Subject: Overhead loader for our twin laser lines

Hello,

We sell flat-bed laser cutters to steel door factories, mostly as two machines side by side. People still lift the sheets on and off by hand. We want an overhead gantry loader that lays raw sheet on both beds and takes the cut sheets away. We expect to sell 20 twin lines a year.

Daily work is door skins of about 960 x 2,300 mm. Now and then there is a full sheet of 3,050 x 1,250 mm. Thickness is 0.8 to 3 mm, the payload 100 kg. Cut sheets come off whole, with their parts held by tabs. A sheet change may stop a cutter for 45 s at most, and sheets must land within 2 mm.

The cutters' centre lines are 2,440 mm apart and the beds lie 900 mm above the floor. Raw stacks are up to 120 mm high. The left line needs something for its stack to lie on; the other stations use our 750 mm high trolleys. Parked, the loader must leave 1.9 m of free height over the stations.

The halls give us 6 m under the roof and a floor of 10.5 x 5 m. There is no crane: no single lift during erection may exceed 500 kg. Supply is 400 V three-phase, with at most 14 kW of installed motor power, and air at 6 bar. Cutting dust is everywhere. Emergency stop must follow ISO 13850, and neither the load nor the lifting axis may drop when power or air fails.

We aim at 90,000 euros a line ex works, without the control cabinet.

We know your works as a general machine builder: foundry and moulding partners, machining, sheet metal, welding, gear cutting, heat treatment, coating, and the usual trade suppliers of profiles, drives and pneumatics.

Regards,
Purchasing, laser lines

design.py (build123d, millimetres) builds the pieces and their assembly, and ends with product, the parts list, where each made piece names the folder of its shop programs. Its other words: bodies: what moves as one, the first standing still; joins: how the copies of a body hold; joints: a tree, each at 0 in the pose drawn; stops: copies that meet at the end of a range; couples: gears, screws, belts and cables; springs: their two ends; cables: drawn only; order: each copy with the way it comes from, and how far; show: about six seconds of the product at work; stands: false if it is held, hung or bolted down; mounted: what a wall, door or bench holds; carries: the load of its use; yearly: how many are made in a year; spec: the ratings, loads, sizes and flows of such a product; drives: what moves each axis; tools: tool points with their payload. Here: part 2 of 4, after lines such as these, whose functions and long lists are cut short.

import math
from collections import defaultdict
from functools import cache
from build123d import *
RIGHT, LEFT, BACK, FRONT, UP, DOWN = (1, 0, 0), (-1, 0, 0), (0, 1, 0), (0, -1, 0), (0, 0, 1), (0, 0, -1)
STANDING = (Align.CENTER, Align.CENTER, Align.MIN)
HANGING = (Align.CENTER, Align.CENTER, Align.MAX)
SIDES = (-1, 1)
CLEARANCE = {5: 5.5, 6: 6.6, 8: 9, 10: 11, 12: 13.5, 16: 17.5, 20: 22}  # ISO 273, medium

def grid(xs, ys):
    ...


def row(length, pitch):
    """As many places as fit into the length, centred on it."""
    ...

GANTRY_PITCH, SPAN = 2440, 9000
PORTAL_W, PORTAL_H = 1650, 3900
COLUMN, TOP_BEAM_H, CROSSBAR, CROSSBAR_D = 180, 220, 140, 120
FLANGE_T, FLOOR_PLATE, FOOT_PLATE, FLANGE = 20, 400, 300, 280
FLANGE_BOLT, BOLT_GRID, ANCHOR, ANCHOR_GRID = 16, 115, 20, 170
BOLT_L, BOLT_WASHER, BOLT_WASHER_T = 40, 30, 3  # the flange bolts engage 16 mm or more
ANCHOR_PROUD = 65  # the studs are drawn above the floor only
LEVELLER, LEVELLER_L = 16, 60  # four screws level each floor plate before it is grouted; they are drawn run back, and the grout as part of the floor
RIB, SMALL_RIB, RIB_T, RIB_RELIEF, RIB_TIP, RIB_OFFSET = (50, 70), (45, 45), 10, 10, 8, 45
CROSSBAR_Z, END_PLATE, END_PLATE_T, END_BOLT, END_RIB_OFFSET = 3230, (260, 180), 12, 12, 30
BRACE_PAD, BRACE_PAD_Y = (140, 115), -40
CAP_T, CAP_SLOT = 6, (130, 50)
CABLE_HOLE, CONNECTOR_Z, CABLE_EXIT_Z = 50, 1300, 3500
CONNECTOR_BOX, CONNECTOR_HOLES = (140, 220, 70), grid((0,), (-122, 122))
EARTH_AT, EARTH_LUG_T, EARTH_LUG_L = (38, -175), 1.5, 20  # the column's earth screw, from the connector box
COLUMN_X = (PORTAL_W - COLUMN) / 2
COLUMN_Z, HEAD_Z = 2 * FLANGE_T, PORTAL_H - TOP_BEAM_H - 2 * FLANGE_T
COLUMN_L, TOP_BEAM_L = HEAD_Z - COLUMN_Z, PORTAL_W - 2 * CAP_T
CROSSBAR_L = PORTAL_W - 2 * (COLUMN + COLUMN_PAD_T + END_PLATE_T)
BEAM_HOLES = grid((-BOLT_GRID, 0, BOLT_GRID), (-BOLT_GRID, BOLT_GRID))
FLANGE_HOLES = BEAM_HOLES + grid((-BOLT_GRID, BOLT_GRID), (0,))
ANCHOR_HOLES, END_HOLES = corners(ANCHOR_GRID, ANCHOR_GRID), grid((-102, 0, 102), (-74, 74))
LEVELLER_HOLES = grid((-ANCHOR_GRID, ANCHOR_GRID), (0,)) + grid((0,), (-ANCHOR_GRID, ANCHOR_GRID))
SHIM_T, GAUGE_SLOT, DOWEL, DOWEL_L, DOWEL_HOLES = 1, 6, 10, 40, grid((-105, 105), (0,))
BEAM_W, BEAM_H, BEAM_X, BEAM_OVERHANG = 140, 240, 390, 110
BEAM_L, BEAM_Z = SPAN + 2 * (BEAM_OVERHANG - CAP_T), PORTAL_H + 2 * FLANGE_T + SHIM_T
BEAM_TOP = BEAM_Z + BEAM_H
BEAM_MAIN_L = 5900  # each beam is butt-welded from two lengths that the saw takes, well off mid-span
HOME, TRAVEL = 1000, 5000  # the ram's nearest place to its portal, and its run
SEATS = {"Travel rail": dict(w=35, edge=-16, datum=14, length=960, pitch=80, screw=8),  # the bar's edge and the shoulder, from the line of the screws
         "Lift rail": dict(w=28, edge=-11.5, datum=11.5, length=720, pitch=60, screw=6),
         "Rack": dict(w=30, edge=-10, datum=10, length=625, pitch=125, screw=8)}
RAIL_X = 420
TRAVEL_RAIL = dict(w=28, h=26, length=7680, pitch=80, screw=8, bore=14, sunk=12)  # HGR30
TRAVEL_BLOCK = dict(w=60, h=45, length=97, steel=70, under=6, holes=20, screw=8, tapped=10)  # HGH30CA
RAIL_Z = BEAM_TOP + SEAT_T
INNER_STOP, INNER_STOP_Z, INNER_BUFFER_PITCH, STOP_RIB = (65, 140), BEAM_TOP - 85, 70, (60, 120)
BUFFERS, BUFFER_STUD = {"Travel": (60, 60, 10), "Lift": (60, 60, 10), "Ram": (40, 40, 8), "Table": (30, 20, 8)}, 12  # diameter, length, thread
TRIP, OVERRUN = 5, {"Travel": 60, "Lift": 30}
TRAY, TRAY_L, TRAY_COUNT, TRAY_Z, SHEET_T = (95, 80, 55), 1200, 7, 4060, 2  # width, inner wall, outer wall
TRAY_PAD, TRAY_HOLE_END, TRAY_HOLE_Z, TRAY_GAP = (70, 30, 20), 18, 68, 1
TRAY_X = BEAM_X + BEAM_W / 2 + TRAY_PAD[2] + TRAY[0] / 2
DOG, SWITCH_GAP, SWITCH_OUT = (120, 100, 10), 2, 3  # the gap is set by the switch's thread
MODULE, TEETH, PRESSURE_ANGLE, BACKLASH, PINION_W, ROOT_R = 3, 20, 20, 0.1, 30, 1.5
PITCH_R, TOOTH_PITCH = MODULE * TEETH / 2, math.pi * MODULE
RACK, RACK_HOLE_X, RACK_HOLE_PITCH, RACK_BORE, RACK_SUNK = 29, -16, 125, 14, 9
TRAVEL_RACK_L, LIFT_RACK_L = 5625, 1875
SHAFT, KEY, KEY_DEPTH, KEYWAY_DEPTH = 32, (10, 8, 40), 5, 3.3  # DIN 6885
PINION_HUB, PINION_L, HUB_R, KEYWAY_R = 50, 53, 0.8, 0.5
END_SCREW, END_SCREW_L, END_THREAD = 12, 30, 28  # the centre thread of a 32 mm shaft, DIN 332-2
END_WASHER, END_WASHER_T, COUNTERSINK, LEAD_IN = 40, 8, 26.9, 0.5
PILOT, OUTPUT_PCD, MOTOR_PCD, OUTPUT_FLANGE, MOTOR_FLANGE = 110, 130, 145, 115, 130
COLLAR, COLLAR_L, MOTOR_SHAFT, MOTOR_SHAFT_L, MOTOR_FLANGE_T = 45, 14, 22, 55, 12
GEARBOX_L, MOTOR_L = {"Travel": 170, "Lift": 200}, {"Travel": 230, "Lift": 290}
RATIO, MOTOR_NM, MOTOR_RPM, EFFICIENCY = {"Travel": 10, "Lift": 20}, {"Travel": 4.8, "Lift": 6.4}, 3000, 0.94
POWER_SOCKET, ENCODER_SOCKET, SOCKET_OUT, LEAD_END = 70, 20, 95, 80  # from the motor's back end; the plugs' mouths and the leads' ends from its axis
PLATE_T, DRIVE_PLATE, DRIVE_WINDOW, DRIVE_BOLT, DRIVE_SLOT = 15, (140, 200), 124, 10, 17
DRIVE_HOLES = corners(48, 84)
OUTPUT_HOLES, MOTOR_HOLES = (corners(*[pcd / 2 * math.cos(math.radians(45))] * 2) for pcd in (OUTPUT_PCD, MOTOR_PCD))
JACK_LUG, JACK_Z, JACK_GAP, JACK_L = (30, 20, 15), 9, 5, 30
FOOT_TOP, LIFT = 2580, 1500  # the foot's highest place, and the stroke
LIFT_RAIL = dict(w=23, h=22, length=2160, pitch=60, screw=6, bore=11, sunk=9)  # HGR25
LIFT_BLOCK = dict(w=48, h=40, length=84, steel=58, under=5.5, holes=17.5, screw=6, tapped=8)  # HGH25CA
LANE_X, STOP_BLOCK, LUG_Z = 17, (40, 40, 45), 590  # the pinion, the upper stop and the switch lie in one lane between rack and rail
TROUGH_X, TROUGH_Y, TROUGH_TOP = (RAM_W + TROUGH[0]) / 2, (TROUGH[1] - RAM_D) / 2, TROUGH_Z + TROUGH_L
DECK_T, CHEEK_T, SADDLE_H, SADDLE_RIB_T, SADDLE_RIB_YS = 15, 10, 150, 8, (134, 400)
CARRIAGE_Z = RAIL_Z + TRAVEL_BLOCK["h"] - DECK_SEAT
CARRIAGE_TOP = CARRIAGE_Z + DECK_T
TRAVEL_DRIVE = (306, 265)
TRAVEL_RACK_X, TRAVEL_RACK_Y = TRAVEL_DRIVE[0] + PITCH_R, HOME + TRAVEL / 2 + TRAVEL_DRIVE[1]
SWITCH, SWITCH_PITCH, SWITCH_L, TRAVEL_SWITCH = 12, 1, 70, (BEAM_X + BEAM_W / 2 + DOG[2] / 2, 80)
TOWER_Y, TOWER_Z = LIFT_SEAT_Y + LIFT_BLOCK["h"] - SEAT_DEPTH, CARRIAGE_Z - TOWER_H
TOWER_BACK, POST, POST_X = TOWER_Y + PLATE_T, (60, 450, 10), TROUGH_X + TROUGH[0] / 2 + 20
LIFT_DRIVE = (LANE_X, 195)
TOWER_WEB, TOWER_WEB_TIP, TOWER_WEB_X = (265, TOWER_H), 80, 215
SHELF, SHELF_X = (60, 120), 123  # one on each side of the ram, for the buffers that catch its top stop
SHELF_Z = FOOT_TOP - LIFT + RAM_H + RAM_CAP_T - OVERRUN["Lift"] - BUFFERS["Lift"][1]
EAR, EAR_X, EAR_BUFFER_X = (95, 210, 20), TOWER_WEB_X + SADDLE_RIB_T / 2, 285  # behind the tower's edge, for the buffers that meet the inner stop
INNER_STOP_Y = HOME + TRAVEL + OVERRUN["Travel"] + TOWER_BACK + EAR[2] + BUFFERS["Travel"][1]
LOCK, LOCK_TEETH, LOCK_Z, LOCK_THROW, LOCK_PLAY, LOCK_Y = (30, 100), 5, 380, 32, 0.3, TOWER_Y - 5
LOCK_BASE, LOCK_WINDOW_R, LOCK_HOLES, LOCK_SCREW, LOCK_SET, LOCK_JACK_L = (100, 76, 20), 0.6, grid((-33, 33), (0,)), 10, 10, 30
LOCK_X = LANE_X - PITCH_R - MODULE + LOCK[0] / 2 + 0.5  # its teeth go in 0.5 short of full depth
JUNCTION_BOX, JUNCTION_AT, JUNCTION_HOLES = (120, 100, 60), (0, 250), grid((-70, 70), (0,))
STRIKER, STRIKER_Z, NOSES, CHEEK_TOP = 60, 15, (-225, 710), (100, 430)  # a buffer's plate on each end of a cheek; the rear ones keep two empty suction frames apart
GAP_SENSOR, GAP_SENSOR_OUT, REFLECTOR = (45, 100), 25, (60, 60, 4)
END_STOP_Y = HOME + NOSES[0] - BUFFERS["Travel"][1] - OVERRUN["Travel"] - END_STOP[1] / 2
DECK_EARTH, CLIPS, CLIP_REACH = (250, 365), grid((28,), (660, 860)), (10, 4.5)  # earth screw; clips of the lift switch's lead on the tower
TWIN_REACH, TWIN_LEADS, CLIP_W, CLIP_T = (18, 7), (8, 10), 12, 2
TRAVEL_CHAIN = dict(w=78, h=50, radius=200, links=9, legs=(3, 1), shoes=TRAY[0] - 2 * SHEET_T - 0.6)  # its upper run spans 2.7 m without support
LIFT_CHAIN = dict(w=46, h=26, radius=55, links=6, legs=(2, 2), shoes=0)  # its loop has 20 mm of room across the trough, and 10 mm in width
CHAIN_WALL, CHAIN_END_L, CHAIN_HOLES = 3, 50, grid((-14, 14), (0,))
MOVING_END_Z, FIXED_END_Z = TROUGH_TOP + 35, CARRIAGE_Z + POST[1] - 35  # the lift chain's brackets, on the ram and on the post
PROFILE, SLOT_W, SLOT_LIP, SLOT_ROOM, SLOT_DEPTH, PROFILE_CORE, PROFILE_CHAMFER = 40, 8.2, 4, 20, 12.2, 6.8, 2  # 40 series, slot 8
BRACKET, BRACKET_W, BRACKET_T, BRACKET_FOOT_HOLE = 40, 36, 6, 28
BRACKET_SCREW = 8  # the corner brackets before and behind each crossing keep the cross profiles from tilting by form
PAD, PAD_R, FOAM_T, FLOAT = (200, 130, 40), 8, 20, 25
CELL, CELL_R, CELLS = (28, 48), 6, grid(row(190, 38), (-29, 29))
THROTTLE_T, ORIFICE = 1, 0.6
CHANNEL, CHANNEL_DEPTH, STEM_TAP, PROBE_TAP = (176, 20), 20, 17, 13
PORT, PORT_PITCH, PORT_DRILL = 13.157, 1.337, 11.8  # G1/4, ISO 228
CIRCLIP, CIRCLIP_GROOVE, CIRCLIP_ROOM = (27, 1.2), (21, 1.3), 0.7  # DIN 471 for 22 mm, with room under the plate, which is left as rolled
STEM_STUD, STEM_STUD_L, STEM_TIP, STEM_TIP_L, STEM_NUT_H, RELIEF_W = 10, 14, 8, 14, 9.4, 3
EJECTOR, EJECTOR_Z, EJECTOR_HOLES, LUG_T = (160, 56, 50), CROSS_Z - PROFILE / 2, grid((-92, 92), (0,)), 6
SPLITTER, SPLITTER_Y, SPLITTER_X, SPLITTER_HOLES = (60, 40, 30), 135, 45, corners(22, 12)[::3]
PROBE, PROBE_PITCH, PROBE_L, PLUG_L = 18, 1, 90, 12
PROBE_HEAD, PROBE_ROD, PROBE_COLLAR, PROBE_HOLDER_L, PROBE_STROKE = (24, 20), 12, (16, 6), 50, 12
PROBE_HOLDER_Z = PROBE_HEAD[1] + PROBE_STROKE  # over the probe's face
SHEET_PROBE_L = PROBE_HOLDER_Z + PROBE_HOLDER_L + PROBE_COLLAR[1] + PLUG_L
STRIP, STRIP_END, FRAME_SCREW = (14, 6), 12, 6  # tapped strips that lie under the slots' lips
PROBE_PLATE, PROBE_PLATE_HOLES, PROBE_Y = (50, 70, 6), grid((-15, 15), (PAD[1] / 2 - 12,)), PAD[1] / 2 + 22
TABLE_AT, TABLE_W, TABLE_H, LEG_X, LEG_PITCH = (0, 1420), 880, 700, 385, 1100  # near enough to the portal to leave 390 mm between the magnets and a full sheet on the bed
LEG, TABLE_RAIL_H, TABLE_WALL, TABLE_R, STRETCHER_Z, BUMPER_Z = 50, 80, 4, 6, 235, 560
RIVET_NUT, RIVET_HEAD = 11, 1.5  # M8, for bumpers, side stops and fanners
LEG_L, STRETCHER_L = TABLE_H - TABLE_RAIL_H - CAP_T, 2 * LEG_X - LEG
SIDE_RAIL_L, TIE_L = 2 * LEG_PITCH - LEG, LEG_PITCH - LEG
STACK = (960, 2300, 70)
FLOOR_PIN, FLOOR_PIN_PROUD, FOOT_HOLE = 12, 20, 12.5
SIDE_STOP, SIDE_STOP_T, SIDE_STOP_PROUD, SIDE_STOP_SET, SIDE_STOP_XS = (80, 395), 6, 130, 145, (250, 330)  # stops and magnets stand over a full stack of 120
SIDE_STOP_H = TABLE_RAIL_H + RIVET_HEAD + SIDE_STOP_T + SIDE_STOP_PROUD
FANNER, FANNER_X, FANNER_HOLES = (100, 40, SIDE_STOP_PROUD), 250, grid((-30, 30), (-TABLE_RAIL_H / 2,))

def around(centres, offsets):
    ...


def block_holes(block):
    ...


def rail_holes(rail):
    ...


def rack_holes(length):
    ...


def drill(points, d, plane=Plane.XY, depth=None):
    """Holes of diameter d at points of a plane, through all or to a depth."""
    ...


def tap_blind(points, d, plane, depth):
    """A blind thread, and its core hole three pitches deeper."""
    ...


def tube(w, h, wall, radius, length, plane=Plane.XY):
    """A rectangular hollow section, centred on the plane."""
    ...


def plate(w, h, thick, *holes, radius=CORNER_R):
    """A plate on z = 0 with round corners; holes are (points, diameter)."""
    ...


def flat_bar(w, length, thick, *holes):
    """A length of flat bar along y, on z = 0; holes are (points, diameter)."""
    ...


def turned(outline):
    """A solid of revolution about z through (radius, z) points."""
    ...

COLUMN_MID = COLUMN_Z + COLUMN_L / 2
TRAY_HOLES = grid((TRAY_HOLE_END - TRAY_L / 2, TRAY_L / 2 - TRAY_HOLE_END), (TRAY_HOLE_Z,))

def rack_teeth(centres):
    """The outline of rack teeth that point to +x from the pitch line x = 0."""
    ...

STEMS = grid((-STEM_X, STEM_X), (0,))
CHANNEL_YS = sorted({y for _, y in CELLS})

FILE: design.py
@cache
def make_pad_body():
    """Its top on z = 0; an H of channels underneath leads the vacuum from the port to the foam's cells."""
    with BuildPart() as piece:
        with BuildSketch():
            RectangleRounded(*PAD[:2], PAD_R)
        extrude(amount=-PAD[2])
        with BuildSketch(Plane.XY.offset(-PAD[2])):
            with Locations(*grid((0,), CHANNEL_YS)):
                SlotOverall(*CHANNEL)
            Rectangle(CHANNEL[1], CHANNEL_YS[1] - CHANNEL_YS[0])
        extrude(amount=CHANNEL_DEPTH, mode=Mode.SUBTRACT)
        drill([(0, 0)], PORT)
        tap_blind(STEMS, STEM_STUD, Plane.XY, STEM_TAP)
    return piece.part


@cache
def make_probe_pad_body():
    with BuildPart() as piece:
        add(make_pad_body())
        tap_blind(PROBE_PLATE_HOLES, 6, Plane.XY, PROBE_TAP)
    return piece.part


@cache
def make_throttle_plate():
    return plate(*PAD[:2], THROTTLE_T, (CELLS, ORIFICE), radius=PAD_R)


@cache
def make_pad_foam():
    with BuildPart() as piece:
        with BuildSketch():
            RectangleRounded(*PAD[:2], PAD_R)
            with Locations(*CELLS):
                RectangleRounded(*CELL, CELL_R, mode=Mode.SUBTRACT)
        extrude(amount=FOAM_T)
    return piece.part


PROBE_PLATE_Y = PAD[1] / 2 + 10
PROBE_PLATE_SCREWS = [(x, y - PROBE_PLATE_Y) for x, y in PROBE_PLATE_HOLES]


@cache
def make_probe_plate():
    return plate(*PROBE_PLATE, (PROBE_PLATE_SCREWS, CLEARANCE[6]), ([(0, PROBE_Y - PROBE_PLATE_Y)], PROBE))


# ---------------------------------------------------------------- table pieces
@cache
def make_table_leg():
    return tube(LEG, LEG, TABLE_WALL, TABLE_R, LEG_L)


@cache
def make_table_front_leg():
    with BuildPart() as piece:
        add(make_table_leg())
        drill([(0, BUMPER_Z - CAP_T - LEG_L / 2)], RIVET_NUT, Plane.XZ.offset(LEG / 2), 2 * TABLE_WALL)
    return piece.part


@cache
def make_table_foot():
    return plate(LEG, LEG, CAP_T, ([(0, 0)], FOOT_HOLE), radius=TABLE_R)  # its hole vents the leg and takes a floor pin


@cache
def make_table_end_rail():
    return tube(LEG, TABLE_RAIL_H, TABLE_WALL, TABLE_R, TABLE_W - 2 * CAP_T, Plane.YZ)


FAR_RAIL_HOLES = around(grid((-FANNER_X, FANNER_X), (TABLE_RAIL_H / 2,)), FANNER_HOLES)


@cache
def make_table_far_rail():
    with BuildPart() as piece:
        add(make_table_end_rail())
        drill(FAR_RAIL_HOLES, RIVET_NUT, Plane((0, LEG / 2, 0), x_dir=LEFT, z_dir=BACK), 2 * TABLE_WALL)
    return piece.part


@cache
def make_table_rail_cap():
    return plate(LEG, TABLE_RAIL_H, CAP_T, ([(0, 0)], 6), radius=TABLE_R)  # with a vent


@cache
def make_table_side_rail():
    return tube(LEG, TABLE_RAIL_H, TABLE_WALL, TABLE_R, SIDE_RAIL_L, Plane.XZ)


@cache
def make_table_bearer():
    with BuildPart() as piece:
        add(tube(LEG, TABLE_RAIL_H, TABLE_WALL, TABLE_R, STRETCHER_L, Plane.YZ))
        drill(grid(SIDE_STOP_XS, (0,)), RIVET_NUT, Plane((0, 0, -TABLE_RAIL_H / 2), x_dir=RIGHT, z_dir=DOWN), 2 * TABLE_WALL)
    return piece.part


SIDE_STOP_SLOT = (SIDE_STOP_XS[0] - SIDE_STOP_SET - STACK[0] / 2, SIDE_STOP_XS[1] - STACK[0] / 2)


@cache
def make_side_stop():
    """An L of sheet: its slotted leg on z = 0 goes under a bearer, and the stack lies against the other at x = 0."""
    (w, reach), t = SIDE_STOP, SIDE_STOP_T
    with BuildPart() as piece:
        with BuildSketch(Plane.XZ) as section:
            Polygon((-reach, 0), (t, 0), (t, SIDE_STOP_H), (0, SIDE_STOP_H), (0, t), (-reach, t), align=None)
            for corner, radius in (((t, 0), 2 * t), ((0, t), t)):
                fillet(section.vertices().sort_by_distance(corner)[0], radius)
        extrude(amount=w / 2, both=True)
        with BuildSketch():
            with Locations((sum(SIDE_STOP_SLOT) / 2, 0)):
                SlotCenterToCenter(SIDE_STOP_SLOT[1] - SIDE_STOP_SLOT[0], CLEARANCE[8])
        extrude(amount=t, mode=Mode.SUBTRACT)
    return piece.part


@cache
def make_table_stretcher():
    return tube(LEG, LEG, TABLE_WALL, TABLE_R, STRETCHER_L, Plane.YZ)


@cache
def make_table_tie():
    return tube(LEG, LEG, TABLE_WALL, TABLE_R, TIE_L, Plane.XZ)


@cache
def make_sheet_stack():
    return flat_bar(*STACK)  # loose sheets, drawn as one block


# ---------------------------------------------------------------- bought: guides, racks and drives
def rail_section(rail, gap=0.0):
    """The waisted section of a profile rail, grown by gap."""
    w, h = rail["w"] / 2 + gap, rail["h"] + gap
    side = [(w, 0), (w, 7 + gap), (w - 3, 10 + gap), (w - 3, h - 10 - 2 * gap), (w, h - 7 - 2 * gap), (w, h - 2), (w - 2, h)]
    return side + [(-x, z) for x, z in reversed(side)]


def profile_rail(rail):
    with BuildPart() as piece:
        with BuildSketch(Plane.XZ):
            Polygon(*rail_section(rail), align=None)
        extrude(amount=rail["length"] / 2, both=True)
        with Locations(*[(x, y, rail["h"]) for x, y in rail_holes(rail)]):
            CounterBoreHole((rail["screw"] + 1) / 2, rail["bore"] / 2, rail["sunk"], rail["h"])
    return piece.part


def ball_block(block, rail):
    """Stands over its rail, whose foot is z = 0: a steel body, end caps with wipers, a grease nipple."""
    with BuildPart() as piece:
        with Locations((0, 0, block["under"])):
            Box(block["w"], block["steel"], block["h"] - block["under"], align=STANDING)
            Box(block["w"] - 2, block["length"], block["h"] - block["under"] - 2, align=STANDING)
        with BuildSketch(Plane.XZ):
            Polygon(*rail_section(rail, 0.04), align=None)
        extrude(amount=block["length"], both=True, mode=Mode.SUBTRACT)
        with Locations(Plane.XZ.offset(block["length"] / 2) * Pos(0, (rail["h"] + block["h"]) / 2 - 1)):
            Cylinder(3, 8, align=STANDING)
        drill(block_holes(block), block["screw"], Plane.XY.offset(block["h"]), block["tapped"])
    return piece.part


def rack(length):
    """Along y on z = 0, with a gap at its middle and its pitch line on x = 0."""
    back, count = MODULE - RACK, int(length / 2 / TOOTH_PITCH)
    with BuildPart() as piece:
        with BuildSketch():
            Polygon((back, -length / 2), (-1.25 * MODULE, -length / 2), *rack_teeth(row(2 * count * TOOTH_PITCH, TOOTH_PITCH)), (-1.25 * MODULE, length / 2), (back, length / 2), align=None)
        extrude(amount=RACK)
        with Locations(*[(RACK_HOLE_X, y, RACK) for _, y in rack_holes(length)]):
            CounterBoreHole(CLEARANCE[8] / 2, RACK_BORE / 2, RACK_SUNK, RACK)
    return piece.part


@cache
def make_travel_rail():
    return profile_rail(TRAVEL_RAIL)


@cache
def make_lift_rail():
    return profile_rail(LIFT_RAIL)


@cache
def make_travel_block():
    return ball_block(TRAVEL_BLOCK, TRAVEL_RAIL)


@cache
def make_lift_block():
    return ball_block(LIFT_BLOCK, LIFT_RAIL)


@cache
def make_travel_rack():
    return rack(TRAVEL_RACK_L)


@cache
def make_lift_rack():
    return rack(LIFT_RACK_L)


PLAY, ADAPTER_L, BEARING_L, CARRIER, HUB = 0.04, 60, 45, 80, 48  # inside the gearbox


@cache
def make_gearbox_housing(axis):
    """Its output flange on z = 0, the motor's face on top."""
    top = GEARBOX_L[axis]
    with BuildPart() as piece:
        with BuildSketch():
            RectangleRounded(OUTPUT_FLANGE, OUTPUT_FLANGE, 8)
        extrude(amount=20)
        Cylinder(PILOT / 2 - 0.015, 8, align=HANGING)
        Cylinder(PILOT / 2, top, align=STANDING)
        with BuildSketch(Plane.XY.offset(top)):
            RectangleRounded(MOTOR_FLANGE, MOTOR_FLANGE, 8)
        extrude(amount=-ADAPTER_L)
        collar, hub, ring = COLLAR / 2 + PLAY, HUB / 2 + PLAY, CARRIER / 2 + 5
        add(turned([(0, -8), (collar, -8), (collar, BEARING_L - PLAY), (ring, BEARING_L - PLAY), (ring, top - ADAPTER_L - 5), (hub, top - ADAPTER_L - 5), (hub, top - 12 + PLAY), (hub - 6, top - 12 + PLAY), (hub - 6, top - 8), (PILOT / 2, top - 8), (PILOT / 2, top), (0, top)]), mode=Mode.SUBTRACT)
        drill(OUTPUT_HOLES, 8, Plane.XY, 16)
        drill(MOTOR_HOLES, 8, Plane.XY.offset(top), 18)
    return piece.part


SHAFT_END = -COLLAR_L - PINION_L + 1
KEY_Z = -COLLAR_L - PINION_L / 2


@cache
def make_gearbox_output(axis):
    """The planet carrier with its keyed shaft."""
    top, shaft = GEARBOX_L[axis] - ADAPTER_L - 5 - PLAY, SHAFT / 2 - 0.01
    with BuildPart() as piece:
        add(turned([(0, SHAFT_END), (shaft - LEAD_IN, SHAFT_END), (shaft, SHAFT_END + LEAD_IN), (shaft, -COLLAR_L), (COLLAR / 2, -COLLAR_L), (COLLAR / 2, BEARING_L), (CARRIER / 2, BEARING_L), (CARRIER / 2, top), (8 + PLAY, top), (8 + PLAY, top - 32), (0, top - 32)]))
        with BuildSketch(Plane.YZ.offset(SHAFT / 2 - KEY_DEPTH)):
            with Locations((0, KEY_Z)):
                SlotOverall(KEY[2], KEY[0], rotation=90)
        extrude(amount=KEY_DEPTH, mode=Mode.SUBTRACT)
        drill([(0, 0)], END_SCREW, Plane.XY.offset(SHAFT_END), END_THREAD)
    return piece.part


@cache
def make_gearbox_input(axis):
    """The sun wheel with the keyed hub that takes the motor's shaft."""
    top = GEARBOX_L[axis]
    low = top - ADAPTER_L - 5 + PLAY
    with BuildPart() as piece:
        add(turned([(0, low - 30), (8, low - 30), (8, low), (HUB / 2, low), (HUB / 2, top - 12), (MOTOR_SHAFT / 2, top - 12), (MOTOR_SHAFT / 2, top - MOTOR_SHAFT_L - 2), (0, top - MOTOR_SHAFT_L - 2)]))
        with Locations((0, 0, top - MOTOR_SHAFT_L)):
            Box(MOTOR_SHAFT / 2 + 3, 6, MOTOR_SHAFT_L, align=(Align.MIN, Align.CENTER, Align.MIN), mode=Mode.SUBTRACT)
    return piece.part


ROTOR, ROTOR_BEARING, ENCODER_L = 70, 25, 40  # inside the motor


@cache
def make_motor_case(axis):
    """Its flange on z = 0; the stator, the brake where there is one, the encoder's cap, and two keyed plugs toward +y."""
    top = MOTOR_L[axis]
    with BuildPart() as piece:
        with BuildSketch():
            RectangleRounded(MOTOR_FLANGE, MOTOR_FLANGE, 8)
        extrude(amount=MOTOR_FLANGE_T)
        with BuildSketch() as section:
            Rectangle(MOTOR_FLANGE - 2, MOTOR_FLANGE - 2)
            chamfer(section.vertices(), 38)
        extrude(amount=top - ENCODER_L)
        Cylinder(PILOT / 2 - 0.015, 6, align=HANGING)
        Cylinder(48, top, align=STANDING)
        for back, d, gland in ((POWER_SOCKET, 28, 11.5), (ENCODER_SOCKET, 22, 6.5)):
            with Locations(Plane((0, SOCKET_OUT, top - back), z_dir=BACK)):
                Cylinder(d / 2, SOCKET_OUT, align=HANGING)
                Hole(gland / 2, SOCKET_OUT - LEAD_END)
        seat, gap, end = ROTOR_BEARING / 2 + PLAY, ROTOR / 2 + 1, top - ENCODER_L - 20 + PLAY
        add(turned([(0, -6), (seat, -6), (seat, 25 - PLAY), (gap, 25 - PLAY), (gap, end), (seat, end), (seat, top - 15), (0, top - 15)]), mode=Mode.SUBTRACT)
        drill(MOTOR_HOLES, CLEARANCE[8])
    return piece.part


@cache
def make_motor_rotor(axis):
    top, shaft, seat = MOTOR_L[axis], MOTOR_SHAFT / 2 - 0.01, ROTOR_BEARING / 2
    end = top - ENCODER_L - 20
    with BuildPart() as piece:
        add(turned([(0, -MOTOR_SHAFT_L), (shaft, -MOTOR_SHAFT_L), (shaft, -8), (seat, -8), (seat, 25), (ROTOR / 2, 25), (ROTOR / 2, end), (seat, end), (seat, top - 20), (0, top - 20)]))
        with Locations((0, 0, 3 - MOTOR_SHAFT_L)):
            Box(MOTOR_SHAFT / 2 + 2.5, 6, 40, align=(Align.MIN, Align.CENTER, Align.MIN))
    return piece.part


@cache
def make_key():
    with BuildPart() as piece:
        with BuildSketch():
            SlotOverall(KEY[2], KEY[0])
        extrude(amount=KEY[1])
        chamfer(piece.edges().group_by(Axis.Z)[-1], LEAD_IN)
    return piece.part


# ---------------------------------------------------------------- bought: fittings, sensors and boxes
def link_pitch(chain):
    return 2 * chain["radius"] * math.sin(math.pi / 2 / chain["links"])


def chain_bend(chain):
    """The links in a chain's bend about the x axis, with a few straight ones toward +y at each end."""
    r, h, pitch, (low, high) = chain["radius"], chain["h"], link_pitch(chain), chain["legs"]
    turns = [math.pi * k / chain["links"] for k in range(chain["links"] + 1)]
    pins = [(k * pitch, -r) for k in range(low, 0, -1)] + [(-r * math.sin(a), -r * math.cos(a)) for a in turns] + [(k * pitch, r) for k in range(1, high + 1)]
    links = [Location(((a[0] + b[0]) / 2, (a[1] + b[1]) / 2), math.degrees(math.atan2(b[1] - a[1], b[0] - a[0]))) for a, b in zip(pins, pins[1:])]
    with BuildPart() as piece:
        for k, link in enumerate(links):
            outside = chain["w"] / 2 - k % 2
            with BuildSketch(Plane.YZ.offset(-outside), Plane.YZ.offset(outside - CHAIN_WALL)):
                with Locations(link):
                    SlotCenterToCenter(pitch, h - k % 2)
            extrude(amount=CHAIN_WALL)
        with BuildSketch(Plane.YZ):
            with Locations(*[link * Pos(0, s * (h / 2 - CHAIN_WALL)) for link in links for s in SIDES]):
                Rectangle(0.4 * pitch, CHAIN_WALL)
        extrude(amount=chain["w"] / 2 - 2, both=True)
        if chain["shoes"]:
            shoe = (chain["shoes"] - chain["w"]) / 2 + CHAIN_WALL
            with Locations(*[(s * (chain["shoes"] - shoe) / 2, low * pitch / 2, -r) for s in SIDES]):
                Box(shoe, low * pitch, h - 8)
    return piece.part


def chain_end(chain):
    """An open bracket along y, its floor on z = 0."""
    with BuildPart() as piece:
        Box(chain["w"], CHAIN_END_L, chain["h"], align=STANDING)
        with Locations((0, 0, CHAIN_WALL)):
            Box(chain["w"] - 2 * CHAIN_WALL, CHAIN_END_L, chain["h"], align=STANDING, mode=Mode.SUBTRACT)
        drill(CHAIN_HOLES, CLEARANCE[5])
    return piece.part


@cache
def make_travel_chain():
    return chain_bend(TRAVEL_CHAIN)


@cache
def make_lift_chain():
    return chain_bend(LIFT_CHAIN)


@cache
def make_travel_chain_end():
    return chain_end(TRAVEL_CHAIN)


@cache
def make_lift_chain_end():
    return chain_end(LIFT_CHAIN)


@cache
def make_buffer(kind):
    d, length, stud = BUFFERS[kind]
    return turned([(0, -BUFFER_STUD), (stud / 2, -BUFFER_STUD), (stud / 2, 0), (d / 2, 0), (d / 2, length - 3), (d / 2 - 3, length), (0, length)])


@cache
def make_rivet_nut():
    # Its head lies on z = 0; the bulge behind the wall is left out
    return turned([(4, -15), (RIVET_NUT / 2, -15), (RIVET_NUT / 2, 0), (7.5, 0), (7.5, RIVET_HEAD), (4, RIVET_HEAD)])


def barrel_sensor(d, length):
    """Its face on z = 0, a threaded barrel, and an M12 plug on top."""
    return turned([(0, 0), (d / 2, 0), (d / 2, length - PLUG_L), (5, length - PLUG_L), (5, length), (0, length)])


@cache
def make_limit_switch():
    return barrel_sensor(SWITCH, SWITCH_L + PLUG_L)


@cache
def make_probe():
    return barrel_sensor(PROBE, PROBE_L)


@cache
def make_sheet_probe():
    """Its face on z = 0: a head, the rod that slides in the holder, a collar and an M12 plug."""
    head, rod, collar, top = PROBE_HEAD[0] / 2, PROBE_ROD / 2 - PLAY, PROBE_COLLAR[0] / 2, PROBE_HOLDER_Z + PROBE_HOLDER_L
    plug = SHEET_PROBE_L - PLUG_L
    return turned([(0, 0), (head, 0), (head, PROBE_HEAD[1]), (rod, PROBE_HEAD[1]), (rod, top), (collar, top), (collar, plug), (5, plug), (5, SHEET_PROBE_L), (0, SHEET_PROBE_L)])


@cache
def make_probe_holder():
    return make_washer(PROBE_ROD, PROBE, PROBE_HOLDER_L)


@cache
def make_reflector():
    return plate(*REFLECTOR)


@cache
def make_fanner():
    """The magnet's face is y = 0, from z = 0 up; its face plate runs on down, to be screwed to the table."""
    w, deep, high = FANNER
    with BuildPart() as piece:
        with BuildSketch():
            RectangleRounded(w, deep, 2, align=(Align.CENTER, Align.MIN))
        extrude(amount=high)
        Box(w - 4, LUG_T, TABLE_RAIL_H, align=(Align.CENTER, Align.MIN, Align.MAX))
        drill(FANNER_HOLES, CLEARANCE[8], Plane.XZ)
    return piece.part


@cache
def make_nut(d, flats, high):
    with BuildPart() as piece:
        with BuildSketch():
            RegularPolygon(flats / 2, 6, major_radius=False)
            Circle(d / 2, mode=Mode.SUBTRACT)
        extrude(amount=high)
    return piece.part


@cache
def make_flange_nut():
    with BuildPart() as piece:
        add(make_nut(STEM_TIP, 13, STEM_NUT_H))
        add(make_washer(STEM_TIP, 17.9, 1.5))
    return piece.part


@cache
def make_grommet(thick):
    bore, seat, rim = CABLE_HOLE / 2 - 2, CABLE_HOLE / 2, CABLE_HOLE / 2 + 3
    return turned([(bore, 3), (bore, -thick - 3), (seat, -thick - 3), (seat + 1, -thick), (seat, -thick), (seat, 0), (rim, 0), (rim, 3)])


def lugged_box(size, holes, d):
    """A housing on z = 0 with a fixing lug at each hole."""
    with BuildPart() as piece:
        with BuildSketch():
            RectangleRounded(*size[:2], 5)
        extrude(amount=size[2])
        with BuildSketch():
            SlotCenterPoint((0, 0), holes[1], 22)
        extrude(amount=LUG_T)
        drill(holes, CLEARANCE[d])
    return piece.part


STOP_BUTTON_Y, SOCKETS = 60, grid((-52, -25, 25, 52), (20, 50))


@cache
def make_connector_box():
    """Open toward the column; keyed sockets and an air coupling underneath, the stop button in its lid."""
    w, h, deep = CONNECTOR_BOX
    with BuildPart() as piece:
        add(lugged_box(CONNECTOR_BOX, CONNECTOR_HOLES, 6))
        Box(w - 6, h - 6, deep - 3, align=STANDING, mode=Mode.SUBTRACT)
        with Locations(*[Plane.XZ.offset(h / 2) * Pos(x, z) for x, z in SOCKETS]):
            Cylinder(12, 20, align=STANDING)
        drill([(0, STOP_BUTTON_Y)], 22, Plane.XY.offset(deep), 5)
    return piece.part


@cache
def make_stop_button():
    return turned([(0, -30), (10, -30), (10, -10), (11, -10), (11, 0), (15, 0), (15, 8), (9, 8), (9, 16), (20, 16), (20, 24), (12, 29), (0, 30)])


@cache
def make_earth_lug():
    """A ring on z = 0, its barrel toward +y."""
    with BuildPart() as piece:
        with BuildSketch():
            Circle(6)
            Rectangle(7, EARTH_LUG_L, align=(Align.CENTER, Align.MIN))
        extrude(amount=EARTH_LUG_T)
        with Locations(Plane((0, EARTH_LUG_L, 3.5), z_dir=BACK)):
            Cylinder(3, 10, align=HANGING)
        drill([(0, 0)], CLEARANCE[6])
    return piece.part


@cache
def make_cable_clip():
    """Screwed down at its origin; the lead runs along y beside the screw."""
    with BuildPart() as piece:
        Box(2 * CLIP_REACH[0], CLIP_W, CLIP_T, align=STANDING)
        with Locations(Plane((CLIP_REACH[0], 0, CLIP_REACH[1]), z_dir=BACK)):
            Cylinder(CLIP_REACH[1] - 0.2, CLIP_W)
            Hole(2.6)
        drill([(0, 0)], CLEARANCE[5])
    return piece.part


@cache
def make_twin_clip():
    """Screwed down at its origin; the leads run along y, the thicker one at +x."""
    out, high = TWIN_REACH
    with BuildPart() as piece:
        Box(2 * out, CLIP_W, CLIP_T, align=STANDING)
        for s, d in zip(SIDES, TWIN_LEADS):
            with Locations(Plane((s * out, 0, high), z_dir=BACK)):
                Cylinder(high - 0.2, CLIP_W)
                Hole(d / 2 + 0.1)
        drill([(0, 0)], CLEARANCE[5])
    return piece.part


@cache
def make_junction_box():
    return lugged_box(JUNCTION_BOX, JUNCTION_HOLES, 6)


@cache
def make_ejector():
    with BuildPart() as piece:
        add(lugged_box(EJECTOR, EJECTOR_HOLES, FRAME_SCREW))
        with Locations((0, 0, EJECTOR[2])):
            Cylinder(14, 40, align=STANDING)
    return piece.part


@cache
def make_splitter():
    with BuildPart() as piece:
        Box(*SPLITTER, align=STANDING)
        with Locations(*[(x, y, SPLITTER[2]) for x, y in SPLITTER_HOLES]):
            CounterBoreHole(CLEARANCE[5] / 2, 5, SPLITTER[2] - 10)
    return piece.part


ELBOW_Z, ELBOW_OUT = 20, 24


@cache
def make_hose_elbow():
    with BuildPart() as piece:
        Cylinder(PORT / 2, 8, align=HANGING)
        with BuildSketch():
            RegularPolygon(8.5, 6, major_radius=False)
        extrude(amount=8)
        Cylinder(7.5, ELBOW_Z + 8, align=STANDING)
        outlet = Plane.YZ * Pos(0, ELBOW_Z)
        with Locations(outlet):
            Cylinder(7, ELBOW_OUT, align=STANDING)
            Cylinder(4, ELBOW_OUT, align=STANDING, mode=Mode.SUBTRACT)
        drill([(0, 0)], 6, Plane.XY, ELBOW_Z + 2)
    return piece.part


@cache
def make_corner_bracket():
    """Die-cast: its corner along y, legs along +x and +z."""
    with BuildPart() as piece:
        with BuildSketch(Plane.XZ):
            Polygon((0, 0), (BRACKET, 0), (BRACKET, BRACKET_T), (BRACKET_T, BRACKET), (0, BRACKET), align=None)
        extrude(amount=BRACKET_W / 2, both=True)
        with Locations((BRACKET_T, 0, BRACKET_T)):
            Box(BRACKET, BRACKET_W - 8, BRACKET, align=(Align.MIN, Align.CENTER, Align.MIN), mode=Mode.SUBTRACT)
        drill([(BRACKET_FOOT_HOLE, 0)], CLEARANCE[BRACKET_SCREW])
        drill([(0, PROFILE / 2)], CLEARANCE[BRACKET_SCREW], Plane.YZ)
    return piece.part


# ---------------------------------------------------------------- bought: fasteners
# Class 8.8; screws and stems on what moves are set with medium threadlocker, which is not listed as a join
CAP_HEAD = {5: (8.5, 4), 6: (10, 5), 8: (13, 6), 10: (16, 8), 12: (18, 10), 16: (24, 14)}  # head, key


@cache
def make_cap_screw(d, length):
    head, key = CAP_HEAD[d]
    with BuildPart() as piece:
        Cylinder(head / 2, d, align=STANDING)
        Cylinder(d / 2, length, align=HANGING)
        with BuildSketch(Plane.XY.offset(d)):
            RegularPolygon(key / 2, 6, major_radius=False)
        extrude(amount=-0.55 * d, mode=Mode.SUBTRACT)
    return piece.part


@cache
def make_flange_bolt():
    """A cap screw with a captive washer, whose underside is z = 0."""
    with BuildPart() as piece:
        Cylinder(BOLT_WASHER / 2, BOLT_WASHER_T, align=STANDING)
        with Locations((0, 0, BOLT_WASHER_T)):
            add(make_cap_screw(FLANGE_BOLT, BOLT_L))
    return piece.part


@cache
def make_countersunk_screw():
    head, shank = COUNTERSINK / 2 - 0.01, END_SCREW / 2
    return turned([(0, 0), (head, 0), (shank, shank - head), (shank, -END_SCREW_L), (0, -END_SCREW_L)])


@cache
def make_tray_screw():
    """A button head, whose serrated flange bites through the tray's coat and earths it."""
    with BuildPart() as piece:
        add(turned([(0, -12), (3, -12), (3, 0), (6.8, 0), (6.8, 1.2), (5, 1.2), (4, 2.7), (2.8, 3.3), (0, 3.3)]))
        with BuildSketch(Plane.XY.offset(3.3)):
            RegularPolygon(2, 6, major_radius=False)
        extrude(amount=-2.1, mode=Mode.SUBTRACT)
    return piece.part


@cache
def make_jack_bolt():
    with BuildPart() as piece:
        with BuildSketch():
            RegularPolygon(6.5, 6, major_radius=False)
        extrude(amount=5.3)
        Cylinder(4, LOCK_JACK_L, align=HANGING)
    return piece.part


@cache
def make_levelling_screw():
    with BuildPart() as piece:
        Cylinder(LEVELLER / 2, LEVELLER_L, align=HANGING)
        with BuildSketch():
            RegularPolygon(LEVELLER / 4, 6, major_radius=False)
        extrude(amount=-10, mode=Mode.SUBTRACT)
    return piece.part


@cache
def make_pin(d, length):
    return turned([(0, 0), (d / 2 - 1, 0), (d / 2, 1), (d / 2, length - 1), (d / 2 - 1, length), (0, length)])


@cache
def make_circlip():
    """Open toward +x, with an eye at each end."""
    (outside, thick), eye = CIRCLIP, CIRCLIP_GROOVE[0] / 2 + 2.3
    with BuildPart() as piece:
        with BuildSketch():
            Circle(outside / 2)
            with Locations((eye, 0)):
                Rectangle(4, 10)
            Circle(CIRCLIP_GROOVE[0] / 2, mode=Mode.SUBTRACT)
            Rectangle(outside, 2, align=(Align.MIN, Align.CENTER), mode=Mode.SUBTRACT)
        extrude(amount=thick)
        drill(grid((eye,), (-3, 3)), 2)
    return piece.part


@cache
def make_washer(bore, outside, thick):
    return turned([(bore / 2, 0), (outside / 2, 0), (outside / 2, thick), (bore / 2, thick)])


@cache
def make_anchor():
    """What stands above the floor of a bolt that is set in it: stud, washer and nut."""
    with BuildPart() as piece:
        Cylinder(ANCHOR / 2, ANCHOR_PROUD, align=STANDING)
        with Locations((0, 0, FLANGE_T)):
            Cylinder(18.5, 3, align=STANDING)
        with BuildSketch(Plane.XY.offset(FLANGE_T + 3)):
            RegularPolygon(15, 6, major_radius=False)
        extrude(amount=18)
    return piece.part


# ---------------------------------------------------------------- the layout, in the order of assembly
places, bodies = defaultdict(list), defaultdict(list, frame=[])
joins, joints, stops, couples, springs, drives, tools, cables, flows, mounted = ([] for _ in range(10))
group_names = defaultdict(int)


def spot(x, y, z, up=UP, along=None):
    """A place with its own z along up, and its own x along along."""
    return Plane((x, y, z), x_dir=along or (BACK if abs(up[0]) > 0.9 else RIGHT), z_dir=up).location


def on(face, points, z=0):
    return [face * Pos(x, y, z) for x, y in points]


def plain(vector):
    return [round(v, 4) + 0.0 for v in vector]


class Stage:
    """Steps of assembly in one frame and on one body: the line itself, or a group that is built aside."""

    def __init__(self, origin=Location(), body="frame", steps=None):
        self.origin, self.body, self.steps = origin, body, [] if steps is None else steps

    def at(self, place=Location(), body=None):
        """The same run of steps, from another place or on another body."""
        return Stage(self.origin * place, body or self.body, self.steps)

    def aside(self, place=Location(), body=None):
        return Stage(self.origin * place, body or self.body)

    def point(self, x, y, z):
        return plain((self.origin * Pos(x, y, z)).position)

    def way(self, vector):
        return plain(Vector(self.point(*vector)) - self.origin.position)

    def copy(self, piece, place):
        places[piece].append(self.origin * place)
        bodies[self.body].append(name := f"{piece}-{len(places[piece])}")
        return name

    def step(self, names, way, travel):
        self.steps.append({"put": names, "from": way, "travel": travel})

    def put(self, piece, spots, way=None, travel=60, weld=()):
        """Copies that don't touch each other; each comes from way, or along its own z."""
        names, batches = [], defaultdict(list)
        for place in spots if isinstance(spots, list) else [spots]:
            names.append(self.copy(piece, place))
            batches[tuple(self.way(way) if way else self.at(place).way(UP))].append(names[-1])
            joins.extend([names[-1], other, "weld"] for other in weld)
        for direction, batch in batches.items():
            self.step(batch, list(direction), travel)
        return names

    def screws(self, size, spots):
        return self.put(f"Screw {size}", spots, travel=int(size.split("x")[1]) + 10)

    def bolt_round(self, size, spots, travel=130):
        """Screws round a flange, one after the other, from beyond its ribs."""
        for place in spots:
            self.put(f"Screw {size}", place, travel=travel)

    def bolt_flange(self, spots):
        for place in spots:
            self.put("Flange bolt", place, travel=130)

    def fit(self, kind, group, way, travel):
        group_names[kind] += 1
        name = f"{kind} {group_names[kind]}"
        self.steps.append({"group": name, "steps": group.steps})
        self.step([f"@{name}"], self.way(way), travel)


def rib_spot(x, y, z, out, rise):
    """A rib in the corner at that point, with one leg along out and the other along rise."""
    return spot(x, y, z, tuple(Vector(out).cross(Vector(rise))), out)


def put_ribs(stage, piece, ribs, weld):
    """Ribs as (x, y, z, out, rise); each comes in along its first leg. MAG fillet welds."""
    for x, y, z, out, rise in ribs:
        stage.put(piece, rib_spot(x, y, z, out, rise), out, weld=weld)

def erect_column(portal, side, cabled):
    site = portal.at(Pos(side * COLUMN_X, 0, 0))
    mounted.extend(site.put("Floor plate", Location()))
    joins.extend([anchor, mounted[-1], "glue"] for anchor in site.put("Anchor", on(Location(), ANCHOR_HOLES)))
    site.put("Levelling screw", on(Location(), LEVELLER_HOLES, LEVELLER_L), travel=40)
    site.put("Nut M16", on(Location(), LEVELLER_HOLES, FLANGE_T))
    column = site.aside()
    shaft = column.put("Cable column" if cabled else "Column", Pos(0, 0, COLUMN_MID))
    foot = column.put("Foot plate", Pos(0, 0, FLANGE_T), DOWN, weld=shaft)
    head = column.put("Head flange", Pos(0, 0, HEAD_Z), weld=shaft)
    for z, rise, flange in ((COLUMN_Z, UP, foot), (HEAD_Z, DOWN, head)):
        put_ribs(column, "Rib", [(ox * COLUMN / 2 + oy * s * RIB_OFFSET, oy * COLUMN / 2 + ox * s * RIB_OFFSET, z, (ox, oy, 0), rise) for ox, oy, _ in (RIGHT, LEFT, BACK, FRONT) for s in SIDES], shaft + flange)
    column.put("Column pad", spot(-side * COLUMN / 2, 0, CROSSBAR_Z, (-side, 0, 0), UP), weld=shaft)
    site.fit("column", column, UP, 100)
    site.bolt_flange(on(Location(), FLANGE_HOLES, COLUMN_Z))
    if cabled:
        site.put("Wall grommet", spot(0, COLUMN / 2, CABLE_EXIT_Z, BACK))
        face = spot(0, COLUMN / 2, CONNECTOR_Z, BACK, LEFT)
        site.put("Connector box", face)
        site.bolt_round("M6x12", on(face, CONNECTOR_HOLES, LUG_T), 100)
        site.put("Earth lug", face * Pos(*EARTH_AT))
        site.bolt_round("M6x8", on(face, [EARTH_AT], EARTH_LUG_T), 100)
        site.put("Stop button", face * Pos(0, STOP_BUTTON_Y, CONNECTOR_BOX[2]))


def erect_portal(portal, hand):
    """The column on the hand's side carries the cables of the loader at the other end."""
    for side in SIDES:
        erect_column(portal, side, side == hand)
    top = portal.aside()
    shaft = top.put("Top beam", Pos(0, 0, PORTAL_H - TOP_BEAM_H / 2))
    top.put("Top beam cap", [spot(s * TOP_BEAM_L / 2, 0, PORTAL_H - TOP_BEAM_H / 2, (s, 0, 0)) for s in SIDES], weld=shaft)
    top.put("Beam flange", [Pos(s * COLUMN_X, 0, HEAD_Z + FLANGE_T) for s in SIDES], DOWN, weld=shaft)
    for s in SIDES:
        pad = top.put("Beam pad", Pos(s * BEAM_X, 0, PORTAL_H), weld=shaft)
        put_ribs(top, "Small rib", [(s * BEAM_X + x * RIB_OFFSET, y * COLUMN / 2, PORTAL_H, (0, y, 0), DOWN) for x in SIDES for y in SIDES], shaft + pad)
    portal.fit("top beam", top, UP, 100)
    portal.bolt_flange([p for s in SIDES for p in on(spot(s * COLUMN_X, 0, HEAD_Z, DOWN), FLANGE_HOLES)])

    bar = portal.aside(Pos(0, 0, CROSSBAR_Z))
    shaft = bar.put("Crossbar", Location())
    ends = [spot(s * (CROSSBAR_L / 2 + END_PLATE_T), 0, 0, (-s, 0, 0), UP) for s in SIDES]
    for s, end in zip(SIDES, ends):
        flange = bar.put("End plate", end, (s, 0, 0), weld=shaft)
        put_ribs(bar, "Small rib", [(s * CROSSBAR_L / 2, y * END_RIB_OFFSET, z * CROSSBAR / 2, (0, 0, z), (-s, 0, 0)) for y in SIDES for z in SIDES], shaft + flange)
    bar.put("Brace pad", [spot(s * BEAM_X, BRACE_PAD_Y, (CROSSBAR + BRACE_PAD[1]) / 2, FRONT) for s in SIDES], UP, weld=shaft)
    portal.fit("crossbar", bar, FRONT, 250)
    portal.at(Pos(0, 0, CROSSBAR_Z)).bolt_round("M12x25", [p for end in ends for p in on(end, END_HOLES, END_PLATE_T)])


def seat_row(kind, length):
    """The middles of the seats under a rail or rack of that length."""
    return row(length, SEATS[kind]["length"])


def lay_beam(portal, hand):
    """The beam that carries this loader's rack, inner stop and limit dogs, and the other loader's tray."""
    beam, x, outer, inner, out = portal.aside(), hand * BEAM_X, hand * (BEAM_X + BEAM_W / 2), hand * (BEAM_X - BEAM_W / 2), (hand, 0, 0)
    axis, splice = BEAM_Z + BEAM_H / 2, (SPAN - BEAM_L) / 2 + BEAM_MAIN_L
    main = beam.put("Rail beam", Pos(x, splice - BEAM_MAIN_L / 2, axis))
    tail = beam.put("Rail beam tail", Pos(x, splice + (BEAM_L - BEAM_MAIN_L) / 2, axis), BACK, weld=main)
    under = lambda y, length=0: main * (y - length / 2 < splice) + tail * (y + length / 2 > splice)
    feet = {}
    for end, y in zip(SIDES, (0, SPAN)):
        beam.put("Rail beam cap", spot(x, (SPAN + end * BEAM_L) / 2, axis, (0, end, 0)), weld=under(y))
        feet[y] = beam.put("Beam foot", Pos(x, y, BEAM_Z - FLANGE_T), DOWN, weld=under(y))
        put_ribs(beam, "Beam rib", [(x + s * BEAM_W / 2, y + t * RIB_OFFSET, BEAM_Z, (s, 0, 0), UP) for s in SIDES for t in SIDES], under(y) + feet[y])
        beam.put("End stop pad", spot(hand * RAIL_X, y - end * END_STOP_Y, BEAM_TOP, UP, (-end, 0, 0)), weld=under(y))
    for piece, kind, across, middle, length in (("Travel rail seat", "Travel rail", RAIL_X, SPAN / 2, TRAVEL_RAIL["length"]), ("Travel rack seat", "Rack", TRAVEL_RACK_X - RACK_HOLE_X, TRAVEL_RACK_Y, TRAVEL_RACK_L)):
        for y in seat_row(kind, length):
            beam.put(piece, spot(hand * across, middle + y, BEAM_TOP, UP, out), weld=under(middle + y, SEATS[kind]["length"]))
    stop = beam.put("Inner stop", spot(inner - hand * INNER_STOP[0] / 2, INNER_STOP_Y, INNER_STOP_Z, BACK), (-hand, 0, 0), weld=under(INNER_STOP_Y))
    put_ribs(beam, "Inner stop rib", [(inner, INNER_STOP_Y + PLATE_T, INNER_STOP_Z + s * INNER_BUFFER_PITCH / 2, (-hand, 0, 0), BACK) for s in SIDES], under(INNER_STOP_Y) + stop)
    for y in (SPAN / 2 + y for y in row((TRAY_COUNT + 1) * TRAY_L, TRAY_L)):
        beam.put("Tray pad", spot(outer, y, TRAY_Z + TRAY_HOLE_Z, out, UP), weld=under(y))
    for y in (HOME - TRIP - DOG[0] / 2, HOME + TRAVEL + TRIP + DOG[0] / 2):
        beam.put("Limit dog", spot(outer, y + TRAVEL_SWITCH[1], CARRIAGE_Z - SWITCH_OUT - SWITCH_GAP - DOG[1] / 2, out), weld=under(y))
    portal.put("Beam shim", [Pos(x, y, PORTAL_H + FLANGE_T) for y in feet])
    portal.fit("rail beam", beam, UP, 100)
    portal.bolt_flange([p for y in feet for p in on(spot(x, y, PORTAL_H, DOWN), BEAM_HOLES)])
    for y, foot in feet.items():
        joins.extend([dowel, *foot, "press"] for dowel in portal.put("Beam dowel", on(Pos(x, y, BEAM_Z - DOWEL_L), DOWEL_HOLES)))
    rail = Pos(hand * RAIL_X, SPAN / 2, RAIL_Z)
    portal.put("Travel rail", rail)
    portal.screws("M8x25", on(rail, rail_holes(TRAVEL_RAIL), TRAVEL_RAIL["h"] - TRAVEL_RAIL["sunk"]))
    place = spot(hand * TRAVEL_RACK_X, TRAVEL_RACK_Y, RAIL_Z, UP, (-hand, 0, 0))
    rack_copy = portal.put("Travel rack", place)
    portal.screws("M8x30", on(place * Pos(RACK_HOLE_X, 0), rack_holes(TRAVEL_RACK_L), RACK - RACK_SUNK))
    trays = [spot(hand * TRAY_X, SPAN / 2 + y, TRAY_Z, UP, out) for y in row(TRAY_COUNT * TRAY_L, TRAY_L)]
    for k, tray in enumerate(trays):
        portal.put("Middle tray" if k == TRAY_COUNT // 2 else "Chain tray", tray, out)
    portal.put("Tray screw", [p for tray in trays for p in on(tray * Plane.YZ.offset(SHEET_T - TRAY[0] / 2).location, TRAY_HOLES)], travel=22)
    return rack_copy[0]


def mount_drive(carriage, face, axis, name, rack_copy, offset, sense):
    """Drive plate, gearbox, pinion and motor. face has +z toward the motor and +x toward the rack; offset is the pinion's distance from the rack's middle, sense how the joint changes it."""
    joint, seat = f"{name} {axis.lower()}", carriage.at(face)
    unit = seat.aside()
    fixed = unit.at(Pos(0, 0, PLATE_T))
    slow = fixed.at(Rot(0, 0, -math.degrees(offset / PITCH_R)), f"{joint} pinion")
    fast = fixed.at(body=f"{joint} rotor")
    housing, output, sun = fixed.copy(f"{axis} gearbox", Location()), slow.copy(f"{axis} gearbox output", Location()), fast.copy(f"{axis} gearbox input", Location())
    unit.step([housing, output, sun], unit.way(UP), 100)
    unit.put("Drive plate", Location(), DOWN, 100)
    unit.screws("M8x25", on(spot(0, 0, 0, DOWN), OUTPUT_HOLES))
    slow.put("Key", spot(SHAFT / 2 - KEY_DEPTH, 0, KEY_Z, RIGHT, UP), travel=10)
    pinion = slow.put("Pinion", Pos(0, 0, -COLLAR_L - PINION_L), DOWN)
    end = spot(0, 0, -COLLAR_L - PINION_L, DOWN)
    slow.put("End washer", end)
    slow.put("End screw", end * Pos(0, 0, END_WASHER_T))
    flange = Pos(0, 0, GEARBOX_L[axis])
    case, rotor = fixed.copy(f"{axis} motor", flange * Rot(0, 0, 90 * (axis == "Travel"))), fast.copy(f"{axis} motor rotor", flange)
    unit.step([case, rotor], unit.way(UP), 80)
    fixed.screws("M8x25", on(flange, MOTOR_HOLES, MOTOR_FLANGE_T))
    seat.fit("drive", unit, UP, 350)
    clear = GEARBOX_L[axis] + MOTOR_L[axis] + 20
    for place in on(Location(), DRIVE_HOLES, PLATE_T):
        seat.put("Washer M10", place, travel=clear)
    seat.bolt_round("M10x30", on(Location(), DRIVE_HOLES, PLATE_T + 2), clear)

    for turning in (slow, fast):
        joints.append({"name": turning.body, "type": "hinge", "on": carriage.body, "moves": turning.body, "at": fixed.point(0, 0, 0), "axis": fixed.way(UP)})
    couples.append({"follows": slow.body, "drive": joint, "ratio": -sense * math.degrees(1 / PITCH_R), "between": [pinion[0], rack_copy]})
    couples.append({"follows": fast.body, "drive": slow.body, "ratio": RATIO[axis], "between": [sun, output], "unit": True})
    newtons = round(MOTOR_NM[axis] * RATIO[axis] * EFFICIENCY / PITCH_R * 1000, -1)
    drives.append({"joint": joint, "by": [case, rotor], "rated": newtons, "peak": 3 * newtons, "speed": int(MOTOR_RPM / 60 / RATIO[axis] * TEETH * TOOTH_PITCH), "brake": axis == "Lift"})


def travel_face(hand):
    return spot(hand * TRAVEL_DRIVE[0], TRAVEL_DRIVE[1], CARRIAGE_TOP, UP, (hand, 0, 0))


TOWER_FACE = spot(0, TOWER_Y, TOWER_Z, FRONT)
LIFT_FACE = spot(LANE_X, TOWER_BACK, TOWER_Z + LIFT_DRIVE[1], BACK, LEFT)
LOCK_FACE = spot(LOCK_X, TOWER_BACK, TOWER_Z + LOCK_Z, BACK, LEFT)
STOP_BLOCK_AT = (LANE_X, TOWER_Y - STOP_BLOCK[2] / 2, FOOT_TOP + LUG_Z + STOP_BLOCK[1] / 2 + OVERRUN["Lift"] + BUFFERS["Ram"][1])


def upright(x, y, z, side):
    """A place on a wall that faces that side, with its own y upward."""
    return spot(x, y, z, (side, 0, 0), (0, side, 0))


def from_behind(points, z=0):
    """Places on the tower's back for points of its face."""
    return [spot(x, TOWER_BACK + z, TOWER_Z + y, BACK) for x, y in points]


def weld_carriage(frame, hand):
    """The saddle and its tower, with all that is welded to them. Gives the rib that faces the other carriage."""
    deck = frame.put(f"Carriage plate {'left' if hand < 0 else 'right'}", Pos(0, 0, CARRIAGE_Z))
    tower = frame.put("Tower plate", TOWER_FACE, DOWN, weld=deck)
    webs = frame.put("Tower web", [rib_spot(s * TOWER_WEB_X, TOWER_BACK, CARRIAGE_Z, BACK, DOWN) for s in SIDES], BACK, weld=deck + tower)
    frame.put("Tower rib", [spot(0, TOWER_BACK + TOWER_WEB_TIP / 2, z, UP, BACK) for z in (TOWER_Z, SHELF_Z)], BACK, 200, weld=tower + webs)
    frame.put("Buffer ear", spot(hand * (EAR_X + EAR[0] / 2), TOWER_BACK + (1 + hand) * EAR[2] / 2, CARRIAGE_Z - EAR[1] / 2, (0, -hand, 0), (hand, 0, 0)), (hand, 0, 0), weld=deck + tower + [webs[hand > 0]])
    cheeks = frame.put("Cheek", [upright(s * RAIL_X, 0, CARRIAGE_TOP, 1) for s in SIDES], UP, weld=deck)
    ribs = [frame.put(piece, spot(0, y, CARRIAGE_TOP, FRONT), UP, SADDLE_H + 10, weld=deck + cheeks)[0] for piece, y in zip(("Saddle rib", "Rear saddle rib"), SADDLE_RIB_YS)]
    for s, cheek in zip(SIDES, cheeks):
        frame.put("Striker", [place * Pos(0, 0, -PLATE_T) for place in noses(s)], weld=[cheek])
        shelf = frame.put("Buffer shelf", Pos(s * SHELF_X, TOWER_Y - SHELF[1] / 2, SHELF_Z - PLATE_T), FRONT, weld=tower)
        put_ribs(frame, "Shelf rib", [(s * SHELF_X, TOWER_Y, SHELF_Z - PLATE_T, DOWN, FRONT)], tower + shelf)
    frame.put("Stop block", Pos(*STOP_BLOCK_AT), FRONT, weld=tower)
    post = frame.put("Chain post", upright(hand * (POST_X + POST[2]), TROUGH_Y, CARRIAGE_Z + POST[1] / 2, -hand), weld=deck)
    frame.put("Post chain pad", upright(hand * POST_X, TROUGH_Y, FIXED_END_Z, -hand), weld=post)
    lug = spot(-DRIVE_PLATE[0] / 2 - JACK_GAP, 0, JACK_LUG[1] / 2, LEFT, UP)
    frame.put("Jack lug", travel_face(hand) * lug, UP, weld=deck)
    frame.put("Jack lug", [LIFT_FACE * lug, LOCK_FACE * spot(0, -(LOCK_BASE[1] + LOCK_SET) / 2, JACK_LUG[1] / 2, FRONT, UP)], BACK, weld=tower)
    return ribs[1]


def noses(side):
    """The faces of a cheek's two strikers."""
    return [spot(side * RAIL_X, y, CARRIAGE_TOP + STRIKER_Z, way) for y, way in zip(NOSES, (FRONT, BACK))]


def fit_lock(lock):
    lock.put("Lock base", Location())
    lock.put("Washer M10", on(Location(), LOCK_HOLES, LOCK_BASE[2]))
    lock.screws("M10x35", on(Location(), LOCK_HOLES, LOCK_BASE[2] + 2))
    lock.put("Lock jack bolt", spot(0, -LOCK_BASE[1] / 2 - LOCK_JACK_L, JACK_Z, FRONT), travel=LOCK_JACK_L)
    lock.put("Lock block", Pos(LOCK[0] / 2 - MODULE, 0, LOCK_Y - TOWER_BACK))
    lock.screws("M8x25", [spot(0, LOCK_BASE[1] / 2, LOCK_BASE[2] / 2, BACK)])
